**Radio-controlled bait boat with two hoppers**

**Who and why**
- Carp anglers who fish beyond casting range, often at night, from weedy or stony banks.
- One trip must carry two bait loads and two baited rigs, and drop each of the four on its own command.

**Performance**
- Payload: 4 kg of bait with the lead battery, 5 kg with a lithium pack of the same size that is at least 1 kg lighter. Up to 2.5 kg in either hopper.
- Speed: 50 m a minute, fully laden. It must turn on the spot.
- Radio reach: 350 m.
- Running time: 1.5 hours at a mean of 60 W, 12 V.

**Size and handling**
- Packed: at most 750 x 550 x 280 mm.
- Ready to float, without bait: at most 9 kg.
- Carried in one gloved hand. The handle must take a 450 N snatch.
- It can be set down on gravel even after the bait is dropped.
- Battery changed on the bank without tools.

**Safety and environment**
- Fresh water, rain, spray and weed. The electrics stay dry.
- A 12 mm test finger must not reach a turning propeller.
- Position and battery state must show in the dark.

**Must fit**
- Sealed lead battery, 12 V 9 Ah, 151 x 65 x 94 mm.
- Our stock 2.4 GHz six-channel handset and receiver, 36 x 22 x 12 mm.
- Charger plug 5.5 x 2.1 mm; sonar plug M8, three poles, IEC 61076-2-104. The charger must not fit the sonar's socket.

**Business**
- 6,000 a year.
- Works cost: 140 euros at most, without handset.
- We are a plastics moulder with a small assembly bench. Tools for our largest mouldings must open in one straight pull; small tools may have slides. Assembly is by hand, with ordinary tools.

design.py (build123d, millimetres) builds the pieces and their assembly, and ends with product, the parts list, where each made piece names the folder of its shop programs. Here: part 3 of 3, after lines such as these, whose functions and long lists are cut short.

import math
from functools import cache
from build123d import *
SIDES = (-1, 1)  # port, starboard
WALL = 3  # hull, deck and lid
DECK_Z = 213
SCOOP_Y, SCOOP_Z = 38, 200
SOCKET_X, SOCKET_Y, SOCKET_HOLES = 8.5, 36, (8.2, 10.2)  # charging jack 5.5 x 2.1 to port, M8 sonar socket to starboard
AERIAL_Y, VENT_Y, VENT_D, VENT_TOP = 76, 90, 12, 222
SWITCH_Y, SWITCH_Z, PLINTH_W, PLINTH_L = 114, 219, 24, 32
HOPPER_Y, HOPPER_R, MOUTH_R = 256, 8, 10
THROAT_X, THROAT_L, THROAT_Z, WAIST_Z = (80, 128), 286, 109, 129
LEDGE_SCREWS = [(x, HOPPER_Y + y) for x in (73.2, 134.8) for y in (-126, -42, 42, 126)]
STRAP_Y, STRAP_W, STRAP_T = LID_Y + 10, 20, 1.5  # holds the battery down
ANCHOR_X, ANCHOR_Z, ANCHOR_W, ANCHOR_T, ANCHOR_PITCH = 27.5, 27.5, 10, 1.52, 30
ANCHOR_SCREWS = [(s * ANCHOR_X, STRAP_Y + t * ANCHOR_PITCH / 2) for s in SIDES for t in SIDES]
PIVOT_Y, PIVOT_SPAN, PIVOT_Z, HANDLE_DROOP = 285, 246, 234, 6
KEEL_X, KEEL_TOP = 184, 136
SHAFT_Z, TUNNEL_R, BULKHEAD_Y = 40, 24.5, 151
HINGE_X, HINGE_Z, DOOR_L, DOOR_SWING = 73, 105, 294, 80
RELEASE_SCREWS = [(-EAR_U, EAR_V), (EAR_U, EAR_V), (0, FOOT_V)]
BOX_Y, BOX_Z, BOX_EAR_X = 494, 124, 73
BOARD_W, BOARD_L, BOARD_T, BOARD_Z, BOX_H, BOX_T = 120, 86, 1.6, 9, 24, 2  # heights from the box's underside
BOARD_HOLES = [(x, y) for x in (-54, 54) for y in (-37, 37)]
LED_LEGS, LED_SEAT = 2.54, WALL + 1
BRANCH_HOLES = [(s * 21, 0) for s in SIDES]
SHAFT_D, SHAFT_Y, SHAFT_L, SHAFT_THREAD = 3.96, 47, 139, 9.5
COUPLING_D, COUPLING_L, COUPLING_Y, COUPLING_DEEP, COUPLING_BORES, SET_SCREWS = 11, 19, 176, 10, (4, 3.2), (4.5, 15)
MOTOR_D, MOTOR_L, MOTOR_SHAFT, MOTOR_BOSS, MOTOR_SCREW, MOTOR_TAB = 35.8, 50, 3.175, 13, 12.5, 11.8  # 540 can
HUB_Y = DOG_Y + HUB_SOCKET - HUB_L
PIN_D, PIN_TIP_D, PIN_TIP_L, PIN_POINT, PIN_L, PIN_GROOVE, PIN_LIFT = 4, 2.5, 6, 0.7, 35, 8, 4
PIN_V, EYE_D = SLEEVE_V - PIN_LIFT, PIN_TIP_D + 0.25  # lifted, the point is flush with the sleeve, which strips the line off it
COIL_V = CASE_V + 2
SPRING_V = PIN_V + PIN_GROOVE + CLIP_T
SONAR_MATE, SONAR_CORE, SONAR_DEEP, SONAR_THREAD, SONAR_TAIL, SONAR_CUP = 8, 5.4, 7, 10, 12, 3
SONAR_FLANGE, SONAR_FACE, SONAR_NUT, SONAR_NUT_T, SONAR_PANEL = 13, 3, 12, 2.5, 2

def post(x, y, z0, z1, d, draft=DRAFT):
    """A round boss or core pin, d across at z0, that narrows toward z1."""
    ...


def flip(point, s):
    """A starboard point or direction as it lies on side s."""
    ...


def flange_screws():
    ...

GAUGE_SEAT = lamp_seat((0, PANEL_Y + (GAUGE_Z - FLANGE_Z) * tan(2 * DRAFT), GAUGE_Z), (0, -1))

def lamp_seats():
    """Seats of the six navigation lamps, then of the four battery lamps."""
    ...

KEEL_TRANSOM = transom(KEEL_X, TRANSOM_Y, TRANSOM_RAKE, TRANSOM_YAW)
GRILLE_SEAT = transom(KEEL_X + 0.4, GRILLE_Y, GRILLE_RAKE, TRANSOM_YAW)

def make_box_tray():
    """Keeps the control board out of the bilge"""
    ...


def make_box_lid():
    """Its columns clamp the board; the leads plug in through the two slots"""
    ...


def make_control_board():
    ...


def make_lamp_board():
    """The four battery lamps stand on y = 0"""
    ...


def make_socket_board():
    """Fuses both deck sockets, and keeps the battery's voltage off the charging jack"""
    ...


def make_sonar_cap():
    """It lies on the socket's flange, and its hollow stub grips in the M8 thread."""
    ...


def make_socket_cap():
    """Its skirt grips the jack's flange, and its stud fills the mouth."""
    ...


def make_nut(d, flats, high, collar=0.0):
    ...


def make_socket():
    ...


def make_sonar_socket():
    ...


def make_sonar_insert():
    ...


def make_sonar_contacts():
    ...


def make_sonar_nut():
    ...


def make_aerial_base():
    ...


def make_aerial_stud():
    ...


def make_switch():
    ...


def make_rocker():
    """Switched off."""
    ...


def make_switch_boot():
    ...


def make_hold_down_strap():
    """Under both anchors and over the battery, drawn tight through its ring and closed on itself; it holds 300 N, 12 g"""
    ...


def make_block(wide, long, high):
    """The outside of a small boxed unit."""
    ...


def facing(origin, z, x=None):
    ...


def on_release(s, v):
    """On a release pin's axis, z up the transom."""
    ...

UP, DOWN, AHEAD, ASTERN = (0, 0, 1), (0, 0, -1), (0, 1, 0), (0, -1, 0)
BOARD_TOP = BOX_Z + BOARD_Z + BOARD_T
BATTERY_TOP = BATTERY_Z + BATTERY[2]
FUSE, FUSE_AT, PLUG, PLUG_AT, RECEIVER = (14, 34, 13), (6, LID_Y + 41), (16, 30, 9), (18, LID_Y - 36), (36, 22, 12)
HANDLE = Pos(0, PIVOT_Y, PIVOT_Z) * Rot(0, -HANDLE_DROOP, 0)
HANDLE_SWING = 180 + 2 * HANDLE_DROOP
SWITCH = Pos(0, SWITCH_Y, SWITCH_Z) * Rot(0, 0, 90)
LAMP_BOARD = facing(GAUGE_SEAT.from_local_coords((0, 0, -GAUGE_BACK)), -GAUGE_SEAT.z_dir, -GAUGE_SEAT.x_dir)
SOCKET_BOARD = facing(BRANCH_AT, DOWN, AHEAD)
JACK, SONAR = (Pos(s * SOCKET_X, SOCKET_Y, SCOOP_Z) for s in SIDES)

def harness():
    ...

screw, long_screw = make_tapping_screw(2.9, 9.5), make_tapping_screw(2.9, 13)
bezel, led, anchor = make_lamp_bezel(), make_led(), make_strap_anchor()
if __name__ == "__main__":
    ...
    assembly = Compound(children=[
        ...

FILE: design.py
        *[Pos(x, y, ANCHOR_Z + ANCHOR_T) * screw for x, y in ANCHOR_SCREWS],  # Anchor screw
        Pos(0, STRAP_Y, ANCHOR_Z) * make_hold_down_strap(),  # Hold-down strap-1
        Pos(*FUSE_AT, BATTERY_TOP) * make_block(*FUSE),  # Fuse holder-1
        Pos(*PLUG_AT, BATTERY_TOP) * make_block(*PLUG),  # Battery plug-1
        Pos(0, BOX_Y, BOX_Z) * make_box_tray(),  # Board box-1
        *[Pos(s * BOX_EAR_X, BOX_Y, BOX_Z + BOX_T) * screw for s in SIDES],  # Box screw
        Pos(0, BOX_Y, BOX_Z + BOARD_Z) * make_control_board(),  # Control board-1
        Pos(0, BOX_Y, BOX_Z) * make_box_lid(),  # Board box lid-1
        *[Pos(x, BOX_Y + y, BOARD_TOP + BOX_T) * screw for x, y in BOARD_HOLES],  # Board screw
        Pos(0, BOX_Y, BOX_Z + BOX_H + BOX_T) * make_block(*RECEIVER),  # Receiver-1
        *[seat.location * bezel for seat in lamp_seats()],  # Lamp bezel
        *[seat.location * Pos(0, 0, -LED_SEAT) * led for seat in lamp_seats()[:6]],  # Navigation lamp
        *[seat.location * Pos(0, 0, -LED_SEAT) * led for seat in lamp_seats()[6:]],  # Battery lamp
        LAMP_BOARD * make_lamp_board(),  # Lamp board-1
        JACK * make_socket(),  # Deck socket-1
        JACK * Pos(0, 0, -WALL - 4) * Rot(0, 0, 30) * make_nut(8, 13, 4),  # Socket nut-1
        JACK * Rot(0, 0, 115) * make_socket_cap(),  # Socket cap-1
        SONAR * make_sonar_socket(),  # Sonar socket-1
        SONAR * make_sonar_insert(),  # Sonar insert-1
        SONAR * make_sonar_contacts(),  # Sonar contacts-1
        SONAR * Pos(0, 0, SONAR_PANEL - WALL) * Rot(0, 0, 30) * make_sonar_nut(),  # Sonar nut-1
        SONAR * Rot(0, 0, 65) * make_sonar_cap(),  # Sonar cap-1
        SOCKET_BOARD * make_socket_board(),  # Socket board-1
        *[SOCKET_BOARD * Pos(u, v, BOARD_T) * screw for u, v in BRANCH_HOLES],  # Socket board screw
        Pos(0, AERIAL_Y, DECK_Z) * make_aerial_base(),  # Aerial base-1
        Pos(0, AERIAL_Y, DECK_Z) * make_aerial_stud(),  # Aerial stud-1
        facing((0, AERIAL_Y, DECK_Z - WALL), DOWN, (1, 0, 0)) * make_nut(6, 8, 2),  # Aerial nut-1
        Pos(0, VENT_Y, VENT_TOP - WALL) * post(0, 0, 0, -0.3, 6, 0),  # Vent membrane-1
        SWITCH * make_switch(),  # Main switch-1
        SWITCH * make_rocker(),  # Switch rocker-1
        SWITCH * make_switch_boot(),  # Switch boot-1
    ])

    def made(name, material, finish, **more):
        return {name: {"folder": name.lower().replace(" ", "_"), "material": material, "finish": finish, **more}}

    def bought(name, sold_as, finish, material=None, grams=None, **more):
        return {name: {"bought": sold_as, "finish": finish, **({"material": material, "grams": grams} if material else {}), **more}}

    def thread(male, d, pitch, start, end):
        return {"male": male, "d": d, "pitch": pitch, "from": start, "to": end}

    def copies(name, count, k=0):
        """The k-th run of this many copies."""
        return [f"{name}-{k * count + n + 1}" for n in range(count)]

    def put(names, way=UP, travel=30, **more):
        return {"put": names.split(", ") if isinstance(names, str) else names, "from": list(way), "travel": travel, **more}

    def along(names, *moves):
        return {"put": [names], "path": [list(move) for move in moves]}

    def poured(name):
        return {"put": [name], "in_place": "poured"}

    def group(name, first, *rest):
        return {"group": name, "steps": [{"put": first.split(", ")}, *rest]}

    BLACK, STEEL = "#101113 plastic", "stainless steel"
    MOTOR = "brushed DC motor 540, 12 V, 6500 rpm, 30 W, stall 0.16 N m at 10 A"
    ROCKER = "lit rocker switch 21 x 15, cut-out 19.2 x 13, 1-pole, 20 A, 12 V"
    SOLENOID = "potted solenoid actuator with pin plunger, 12 V 24 W pulsed, stroke 4, 1.5 N at the start"
    AERIAL = "screw-on aerial socket 2.4 GHz, M6 panel mount"
    M8_SOCKET = "circular connector M8 A, 3 pins, panel, front mount, 60 V, 3 A"
    EPOXY = "two-part epoxy potting resin"
    SIDE_NAMES = ("port", "starboard")
    PROPELLERS = ("Left propeller-1", "Right propeller-1")
    CAPS = ("Socket cap-1", "Sonar cap-1")
    COVERS = ("Port intake cover-1", "Starboard intake cover-1")

    def side_steps(k):
        """Drive, door, release and cover of one side."""
        s, n = SIDES[k], k + 1
        aft, up, grille_way = flip(KEEL_TRANSOM.z_dir, s), flip(KEEL_TRANSOM.y_dir, s), flip(GRILLE_SEAT.z_dir, s)
        (aft_bush, fore_bush), (shaft_screw, rotor_screw) = copies("Shaft bush", 2, k), copies("Set screw", 2, k)
        ends = [(0, -s, 0), (0, s, 0)]
        return [
            group(f"tube {n}", f"Stern tube-{n}", put(aft_bush, ASTERN, 12), put(fore_bush, AHEAD, 15), put(f"Shaft seal-{n}", AHEAD, 6)),
            group(f"shaft {n}", f"Propeller shaft-{n}", put(f"Drive dog-{n}", ASTERN), put(f"Cross pin-{n}", (1, 0, 0), 10), put(f"Thrust washer-{n}", AHEAD, 120)),
            group(f"drive {n}", f"Motor-{n}, Motor shaft-{n}", put(f"Coupling-{n}", ASTERN, 12), put(rotor_screw, UP, 8), put(f"Motor mount-{n}", ASTERN),
                  put(copies("Motor screw", 2, k), ASTERN, 50), put(f"@tube {n}", ASTERN, 20), put(f"@shaft {n}", ASTERN, 125), put(shaft_screw, UP, 12)),
            along(f"@drive {n}", (0, 112, 0), (0, 0, 130)), put(copies("Mount screw", 2, k), UP, 110), poured(f"Tube bedding-{n}"),
            put(PROPELLERS[k], ASTERN, 60), put(f"Propeller nut-{n}", ASTERN, 50),
            group(f"latch {n}", f"Latch pot-{n}", put(f"Latch coil-{n}", DOWN, 20), put(f"Latch core-{n}", DOWN, 20)), put(f"@latch {n}", DOWN, 120),
            # The cup's glue sets with the door shut, so that its poles lie flat on the pot's.
            group(f"door {n}", f"Hopper door-{n}", put(f"Door cup-{n}", UP, 8), put(f"Door magnet-{n}", UP, 8), poured(f"Magnet skin-{n}"),
                  *(put(name, way, 16) for name, way in zip(copies("Door pin", 2, k), ends)),
                  *(put(name, way, 10) for name, way in zip(copies("Door hinge", 2, k), (ASTERN, AHEAD)))),
            put(f"@door {n}", DOWN, 120), put(copies("Hinge screw", 4, k), DOWN, 120),
            group(f"solenoid {n}", f"Release coil-{n}, Release pin-{n}", put(f"Release spring-{n}", -up, 32), put(f"Release clip-{n}", flip(KEEL_TRANSOM.x_dir, s) * -s, 8)),
            group(f"release {n}", f"Release housing-{n}", put(f"@solenoid {n}", up, 55)),
            put(f"Lead seal-{n}", aft, 10), put(f"@release {n}", aft), put(copies("Release screw", len(RELEASE_SCREWS), k), aft, 20),
            put(COVERS[k], DOWN, 80), put(copies("Cover screw", 4, k), DOWN, 50), put(f"Grille-{n}", grille_way, 10), put(copies("Grille screw", 5, k), grille_way, 10)]

    grip_up = Plane(HANDLE).z_dir
    deck_steps = [
        *(put(f"Lamp bezel-{k + 1}", seat.z_dir, 8) for k, seat in enumerate(lamp_seats())),
        *(put(f"Navigation lamp-{k + 1}", -seat.z_dir, 10) for k, seat in enumerate(lamp_seats()[:6])),
        put("@gauge", -GAUGE_SEAT.z_dir, 10),
        put("Deck socket-1"), put("Socket nut-1", DOWN), put("Sonar socket-1, Sonar insert-1, Sonar contacts-1"), put("Sonar nut-1", DOWN), put(list(CAPS)),
        put("Aerial base-1, Aerial stud-1"), put("Aerial nut-1", DOWN), put("Main switch-1, Switch rocker-1"), put("Switch boot-1"),
        put("Vent membrane-1", DOWN), put("Socket board-1", DOWN), put(copies("Socket board screw", 2), DOWN), put(copies("Catch keeper", 2), UP, 45),
        put(copies("Handle bracket", 2)), put(copies("Bracket screw", 4)), put(copies("Backing plate", 2), DOWN), put(copies("Bracket nut", 4), DOWN)]

    product = {
        "name": "Twin-hopper bait boat",
        "yearly": 6000,
        "balances": True,
        "pieces": {
            **made("Hull", "ABS", "#1b1d21 plastic"), **made("Deck", "ABS", BLACK), **made("Battery lid", "ABS", BLACK),
            **made("Port intake cover", "ABS", "#1b1d21 plastic"), **made("Starboard intake cover", "ABS", "#1b1d21 plastic"),
            **made("Grille", "stainless steel 304", STEEL), **made("Rim gasket", "foam", "black foam"), **made("Hopper gasket", "foam", "black foam"),
            **made("Stern tube", "brass C360", "brass"), **made("Motor mount", "PA6-GF30", BLACK),
            **made("Propeller shaft", "stainless steel 316", STEEL, threads=[thread(True, 4, 0.7, [0, 0, 0], [0, 0, SHAFT_THREAD])]),
            **made("Coupling", "brass C360", "brass", threads=[thread(False, 3, 0.5, [1.6, 0, z], [COUPLING_D / 2, 0, z]) for z in SET_SCREWS]),
            **made("Drive dog", "brass C360", "brass"), **made("Left propeller", "PA6-GF30", BLACK), **made("Right propeller", "PA6-GF30", BLACK),
            **made("Hopper door", "ABS", BLACK), **made("Door hinge", "acetal (POM)", BLACK),
            **made("Latch core", "stainless steel 430", STEEL), **made("Latch pot", "stainless steel 430", STEEL), **made("Door cup", "stainless steel 430", STEEL),
            **made("Release housing", "ABS", BLACK), **made("Release spring", "stainless steel 304", STEEL), **made("Catch keeper", "ABS", BLACK),
            **made("Handle bracket", "zinc", "chrome"), **made("Backing plate", "stainless steel 304", STEEL),
            **made("Upper handle half", "ABS", "#202225 plastic"), **made("Lower handle half", "ABS", "#202225 plastic"),
            **made("Lead seal", "silicone", "black rubber"), **made("Lid seal", "foam", "black foam"), **made("Battery pad", "foam", "black foam"),
            **made("Board box", "ABS", BLACK), **made("Board box lid", "ABS", BLACK), **made("Control board", "FR4", "green"), **made("Lamp board", "FR4", "green"),
            **made("Lamp bezel", "ABS", BLACK), **made("Socket cap", "TPE", "black rubber"), **made("Sonar cap", "TPE", "black rubber"),
            **made("Socket board", "FR4", "green"), **made("Strap anchor", "stainless steel 304", STEEL),
            **{name: {"bought": f"TAPPING {size}", "finish": STEEL} for name, size in {
                "Flange screw": "2.9x9.5", "Ledge screw": "2.9x13", "Cover screw": "2.9x9.5", "Mount screw": "2.9x13", "Hinge screw": "2.9x9.5",
                "Box screw": "2.9x9.5", "Board screw": "2.9x9.5", "Socket board screw": "2.9x9.5", "Anchor screw": "2.9x9.5",
                "Grille screw": "1.7x5", "Release screw": "2.2x9.5", "Handle screw": "2.2x9.5"}.items()},
            **bought("Motor screw", "ISO7045 M3x6", STEEL), **bought("Set screw", "ISO4026 M3x3", STEEL),  # both go in with threadlocker
            **bought("Bracket screw", "ISO7045 M3x14", STEEL), **bought("Bracket nut", "ISO10511 M3", STEEL),
            **bought("Propeller nut", "ISO10511 M4", STEEL),  # only keeps the propeller on its dog: snug, 0.4 N m
            **bought("Cross pin", "slotted spring pin ISO 8752 1.5 x 8, heavy duty, stainless", STEEL, "stainless spring steel 301", 0.066, flexible=True),
            **bought("Door pin", "ISO2338 3x20", STEEL), **bought("Handle pin", "ISO2338 4x20", STEEL),
            **bought("Release clip", "DIN6799 3.2", STEEL), **bought("Socket nut", "ISO4035 M8x1", "nickel"),
            **bought("Aerial nut", "thin panel nut M6x0.75, hexagon 8, 2 thick, brass", "nickel", "brass", 0.52, threads=[thread(False, 6, 0.75, [0, 0, 0], [0, 0, 2])]),
            **bought("Sonar socket", M8_SOCKET, "nickel", "brass, nickel plated", 5, threads=[thread(True, SONAR_THREAD, 0.75, [0, 0, -SONAR_TAIL], [0, 0, 0]),
                                                                                           thread(False, SONAR_MATE, 1, [0, 0, SONAR_FACE - SONAR_DEEP], [0, 0, SONAR_FACE])]),
            **bought("Sonar insert", M8_SOCKET, "black plastic", "pa66", 0.7), **bought("Sonar contacts", M8_SOCKET, "gold", "brass, gold plated", 0.45),
            **bought("Sonar nut", M8_SOCKET, "nickel", "brass, nickel plated", 1, threads=[thread(False, SONAR_THREAD, 0.75, [0, 0, -SONAR_PANEL - SONAR_NUT_T], [0, 0, -SONAR_PANEL])]),
            **bought("Door magnet", "MAGNET 12x1.5", "nickel"), **bought("Deck socket", "JACK 5.5x2.1", "nickel"),
            **bought("Navigation lamp", "LED 5", "clear"), **bought("Battery lamp", "LED 5", "clear"),
            **bought("Shaft bush", "sintered bronze bush 4 x 8 x 8", "bronze", "sintered bronze SINT-A50, oil-soaked", 2),
            **bought("Shaft seal", "rotary shaft seal 4 x 8 x 3, nbr", "black rubber", "rubber NBR", 0.2),
            **bought("Thrust washer", "ptfe washer M4, 4.3 x 9 x 0.8", "white plastic", "PTFE", 0.1),
            **bought("Motor", MOTOR, "zinc steel", "steel", 158, threads=[thread(False, 3, 0.5, [s * MOTOR_SCREW, 0, 0], [s * MOTOR_SCREW, 0, -3]) for s in SIDES]),
            **bought("Motor shaft", MOTOR, "steel", "steel", 1),
            **bought("Latch coil", "potted self-bonded coil 8 x 16.9 x 14.5, 560 turns of 0.3 wire, 5.35 ohm, 12 V 27 W pulsed", "black plastic", "copper wire", 14),
            **bought("Release coil", SOLENOID, "black plastic", "copper wire", 20), **bought("Release pin", SOLENOID, STEEL, "stainless steel 430", 3.2),
            **bought("Battery", "sealed lead-acid battery 12 V 9 Ah, 151 x 65 x 94", "dark grey plastic", "ABS", 2600),
            **bought("Fuse holder", "in-line holder with blade fuse 15 A", "black rubber", "PVC", 9),
            **bought("Battery strap", "self-adhesive carrying tape 16 x 0.25", "black plastic", "PET", 1.4, flexible=True),

            **bought("Hold-down strap", "hook-and-loop cinch strap 20 x 450 with ring", "black fabric", "PA6", 8, flexible=True),
            **bought("Vent membrane", "self-adhesive polyester vent membrane 6 x 0.3, waterproof", "white plastic", "PET", 0.01),
            **bought("Battery plug", "keyed battery plug and socket, 2-pole, 30 A", "yellow plastic", "PA6", 7),
            **bought("Receiver", "radio receiver 2.4 GHz, 6 channels, 5 V 0.2 W", "black plastic", "ABS", 12),
            **bought("Tube bedding", EPOXY, "black plastic", "epoxy", 6), **bought("Magnet skin", EPOXY, "black plastic", "epoxy", 0.03),
            **bought("Aerial base", AERIAL, "black plastic", "PA6", 1, threads=[thread(True, 6, 0.75, [0, 0, 0], [0, 0, -7])]), **bought("Aerial stud", AERIAL, "brass", "brass", 1.6),
            **bought("Main switch", ROCKER, "black plastic", "pa66", 3.2), **bought("Switch rocker", ROCKER, "red plastic", "pc", 1.1),
            **bought("Switch boot", "splash cap for a rocker switch 21 x 15", "clear", "silicone", 1)},
        "bodies": {
            "hull": ["Hull-1"],
            **{f"{side} propeller": [PROPELLERS[k], *copies("Set screw", 2, k), *(f"{name}-{k + 1}" for name in (
                "Propeller shaft", "Coupling", "Motor shaft", "Thrust washer", "Drive dog", "Cross pin", "Propeller nut"))] for k, side in enumerate(SIDE_NAMES)},
            **{f"{side} door": [f"Hopper door-{k + 1}", f"Door cup-{k + 1}", f"Door magnet-{k + 1}", f"Magnet skin-{k + 1}", *copies("Door pin", 2, k)] for k, side in enumerate(SIDE_NAMES)},
            **{f"{side} pin": [f"Release pin-{k + 1}", f"Release clip-{k + 1}"] for k, side in enumerate(SIDE_NAMES)},
            **{f"{side} cap": [cap] for side, cap in zip(SIDE_NAMES, CAPS)},
            "handle": ["Upper handle half-1", "Lower handle half-1", *copies("Handle screw", 5), *copies("Handle pin", 2)],
            "rocker": ["Switch rocker-1"]},
        "joins": [
            *(join for k, n in enumerate((1, 2)) for join in (
                *([name, f"Stern tube-{n}", "press"] for name in (*copies("Shaft bush", 2, k), f"Shaft seal-{n}")),
                [f"Stern tube-{n}", "Hull-1", "glue"], *([f"Tube bedding-{n}", name, "glue"] for name in (f"Stern tube-{n}", "Hull-1")),
                *([f"Cross pin-{n}", name, "press"] for name in (f"Drive dog-{n}", f"Propeller shaft-{n}")),
                *([name, f"Hopper door-{n}", "glue"] for name in copies("Door pin", 2, k)), [f"Door cup-{n}", f"Hopper door-{n}", "glue"], [f"Door magnet-{n}", f"Door cup-{n}", "glue"],
                [f"Magnet skin-{n}", f"Door magnet-{n}", "glue"], [f"Lead seal-{n}", "Hull-1", "press"],
                [f"Latch core-{n}", f"Latch coil-{n}", "glue"], [f"Latch coil-{n}", f"Latch pot-{n}", "glue"], [f"Latch pot-{n}", "Hull-1", "glue"],  # potted in epoxy, lead holes and all
                [f"Catch keeper-{n}", "Deck-1", "glue"], ["Battery lid-1", f"Catch keeper-{n}", "snap"],
                [f"Release coil-{n}", f"Release housing-{n}", "glue"], [f"Release clip-{n}", f"Release pin-{n}", "snap"],
                [f"Release housing-{n}", "Hull-1", "glue"], [f"Handle bracket-{n}", "Deck-1", "glue"])),  # screwed down on sealant that peels off
            *([name, "Deck-1", "glue"] for name in ("Aerial base-1", "Deck socket-1", "Sonar socket-1", *copies("Backing plate", 2))),  # drawn down on sealant too
            *([name, f"Handle bracket-{k // 2 + 1}", "glue"] for k, name in enumerate(copies("Bracket screw", 4))),  # sealant under the heads
            *([name, "Deck-1", "glue"] for name in copies("Lamp bezel", 10)),
            *([lamp, bezel, "glue"] for lamp, bezel in zip(copies("Navigation lamp", 6) + copies("Battery lamp", 4), copies("Lamp bezel", 10))),
            *([name, "Lamp board-1", "solder"] for name in copies("Battery lamp", 4)), ["Lamp board-1", "Deck-1", "glue"],
            *([name, "Hull-1", "glue"] for name in copies("Battery pad", 2)), ["Lid seal-1", "Deck-1", "glue"],  # self-adhesive
            ["Battery strap-1", "Battery-1", "glue"], ["Vent membrane-1", "Deck-1", "glue"], ["Receiver-1", "Board box lid-1", "glue"],  # self-adhesive
            ["Sonar insert-1", "Sonar socket-1", "glue"],  # potted, as sold
            ["Battery-1", "Hull-1", "rests"], *(["Hold-down strap-1", name, "tie"] for name in ("Battery-1", *copies("Strap anchor", 2))),
            ["Fuse holder-1", "Battery-1", "rests"], ["Battery plug-1", "Battery-1", "rests"],  # they hang on their leads
            ["Switch boot-1", "Main switch-1", "press"],  # stretched over the bezel
            ["Main switch-1", "Deck-1", "snap"]],
        "joints": [
            *(joint for k, (s, side) in enumerate(zip(SIDES, SIDE_NAMES)) for joint in (
                {"name": f"{side} propeller", "type": "hinge", "on": "hull", "moves": f"{side} propeller", "at": [s * KEEL_X, HUB_Y, SHAFT_Z], "axis": [0, s, 0]},
                {"name": f"{side} door", "type": "hinge", "on": "hull", "moves": f"{side} door", "at": [s * HINGE_X, HOPPER_Y, HINGE_Z], "axis": [0, s, 0],
                 "range": [0, DOOR_SWING], "holds_by": [f"Door cup-{k + 1}", f"Latch pot-{k + 1}"]},  # magnetic pull holds it; freed, it falls open, and a hand shuts it
                {"name": f"{side} release", "type": "slide", "on": "hull", "moves": f"{side} pin", "at": on_release(s, PIN_V).position,
                 "axis": flip(KEEL_TRANSOM.y_dir, s), "range": [0, PIN_LIFT]},
                {"name": f"{side} cap", "type": "slide", "on": "hull", "moves": f"{side} cap", "at": [s * SOCKET_X, SOCKET_Y, SCOOP_Z], "axis": UP, "range": [0, 20], "loose": True})),
            {"name": "handle", "type": "hinge", "on": "hull", "moves": "handle", "at": [0, PIVOT_Y, PIVOT_Z], "axis": [0, 1, 0], "range": [0, HANDLE_SWING], "holds_by": "hand"},
            {"name": "switch", "type": "hinge", "on": "hull", "moves": "rocker", "at": [0, SWITCH_Y, SWITCH_Z + 1], "axis": [-1, 0, 0], "range": [0, 20],
             "holds_by": ["Switch rocker-1", "Main switch-1"]}],
        "stops": [
            *(stop for k, side in enumerate(SIDE_NAMES) for stop in (
                {"joint": f"{side} door", "at": 0, "between": [f"Door cup-{k + 1}", f"Latch pot-{k + 1}"]},
                {"joint": f"{side} door", "at": DOOR_SWING, "between": [f"Hopper door-{k + 1}", "Hull-1"]},
                {"joint": f"{side} release", "at": 0, "between": [f"Release pin-{k + 1}", f"Release housing-{k + 1}"]},
                {"joint": f"{side} release", "at": PIN_LIFT, "between": [f"Release pin-{k + 1}", f"Release coil-{k + 1}"]})),
            {"joint": "handle", "at": 0, "between": ["Lower handle half-1", "Handle bracket-1"]},
            {"joint": "handle", "at": HANDLE_SWING, "between": ["Upper handle half-1", "Handle bracket-1"]}],
        "springs": [{"copy": f"Release spring-{k + 1}", "from": [f"{side} pin", on_release(s, SPRING_V).position], "to": ["hull", on_release(s, COIL_V).position]}
                    for k, (s, side) in enumerate(zip(SIDES, SIDE_NAMES))],
        "drives": [drive for k, side in enumerate(SIDE_NAMES) for drive in (
            {"joint": f"{side} propeller", "by": [f"Motor-{k + 1}", f"Motor shaft-{k + 1}"], "rated": 0.04, "peak": 0.16, "speed": 30000, "brake": False},
            {"joint": f"{side} release", "by": [f"Release coil-{k + 1}", f"Release pin-{k + 1}"], "rated": 1.5, "peak": 7.5, "speed": 200, "brake": False})],
        "tools": [{"on": f"Hopper door-{k + 1}", "at": [s * sum(THROAT_X) / 2, HOPPER_Y, THROAT_Z], "payload_kg": 2.5} for k, s in enumerate(SIDES)],  # both together: 4 kg with this battery, 5 with lithium
        "carries": [{"on": [name], "newtons": 25} for name in copies("Hopper door", 2)],
        # Supply: battery 12 V 9 Ah > fuse 15 A > keyed plug 30 A > main switch 20 A (the stop: it cuts every drive) > board socket "battery", XT60, 30 A; 1.5 mm2.
        #   5 A mean, 13.5 A for half a second if both sides tip at once, 20 A for a tenth of a second if both propellers jam.
        # 12 V rail: each motor (2.5 A, stall 10 A) on its own MOSFET bridge, 35 A, by sockets "port motor" and "starboard motor", 10 A; 1.5 mm2.
        #   Each bridge returns through a shunt. The controller ramps the motors up, and shuts off a bridge that carries over 4 A for 0.1 s until its stick is centred;
        #   the other motor, the receiver and the lamps stay alive.
        #   Each latch coil (2.25 A) and release coil (2 A), pulsed for half a second, on a MOSFET with a flyback diode, by the "latch" and "release" sockets; 0.25 mm2.
        # 5 V rail: 78M05 on the board, 0.15 A: controller, receiver (socket "receiver", coaxial lead to the aerial stud),
        #   six navigation lamps (socket "lamps", common anode) and the four battery lamps (flat cable from socket "gauge").
        # Deck sockets: the socket board takes battery plus, switched plus and the return at its socket "feed", 1.5 mm2; thin wire, 0.25 mm2, runs only behind its fuses.
        #   Charging, with the switch off and the lid open: port jack 5.5 x 2.1 > socket "charger" > Schottky diode, which keeps the jack dead > resettable fuse 2 A > battery.
        #   Sonar: switched plus > resettable fuse 1 A > socket "sonar" > starboard M8 socket, which no charger fits. The switch's lamp returns by the same socket.
        "cables": harness(),
        "order": [
            {"put": ["Hull-1"]}, *side_steps(0), *side_steps(1),
            put("Board box-1"), put(copies("Box screw", 2)), put("Control board-1"), put("Board box lid-1"), put(copies("Board screw", 4), UP, 40), put("Receiver-1"),
            put(copies("Strap anchor", 2), UP, 120), put(copies("Anchor screw", 4), UP, 120),
            along("Battery pad-1", (0, 5, 0), (0, 0, 60)), along("Battery pad-2", (0, -5, 0), (0, 0, 60)), put("Rim gasket-1"), put(copies("Hopper gasket", 2)),
            group("gauge", "Lamp board-1", put(copies("Battery lamp", 4), GAUGE_SEAT.z_dir, 8)), group("deck", "Deck-1", *deck_steps), put("@deck", UP, 60),
            put(copies("Flange screw", len(flange_screws())), DOWN), put(copies("Ledge screw", 2 * len(LEDGE_SCREWS)), UP, 90), put("Lid seal-1"),
            group("battery", "Battery-1", put("Battery strap-1", UP, 75)), put("@battery", UP, 180),
            {"put": ["Hold-down strap-1"], "in_place": "tied"},  # it lies open under its anchors from before the deck goes on
            put("Fuse holder-1, Battery plug-1", UP, 90), put("Battery lid-1", UP, 45),
            put(copies("Handle pin", 2), AHEAD, 15), put("Lower handle half-1", (-1, 0, 0), turn={"at": [0, PIVOT_Y, PIVOT_Z], "axis": [0, 1, 0], "angle": HANDLE_SWING / 2}),
            put("Upper handle half-1", grip_up), put(copies("Handle screw", 5), grip_up)],
        "show": [
            {"move": {"handle": HANDLE_SWING / 2}, "seconds": 0.7}, {"move": {"handle": 0, "switch": 20}, "seconds": 0.7}, {"light": True, "seconds": 0.3},
            {"move": {"port propeller": 1440, "starboard propeller": 1440}, "seconds": 1.6, "steady": True},
            {"move": {"port door": DOOR_SWING, "port release": PIN_LIFT}, "seconds": 0.7},
            {"move": {"port release": 0, "starboard door": DOOR_SWING, "starboard release": PIN_LIFT}, "seconds": 0.7},
            {"move": {"starboard release": 0, "port propeller": 2520, "starboard propeller": 360}, "seconds": 1.3, "steady": True}],
        "spec": {"size": [490, 680, 250], "grams": 7800,
                 "volts": 12, "watts": 60, "run_hours": 1.5,
                 "loads": [{"on": name, "newtons": 225, "way": [0, 0, 1]} for name in copies("Handle bracket", 2)]},
    }
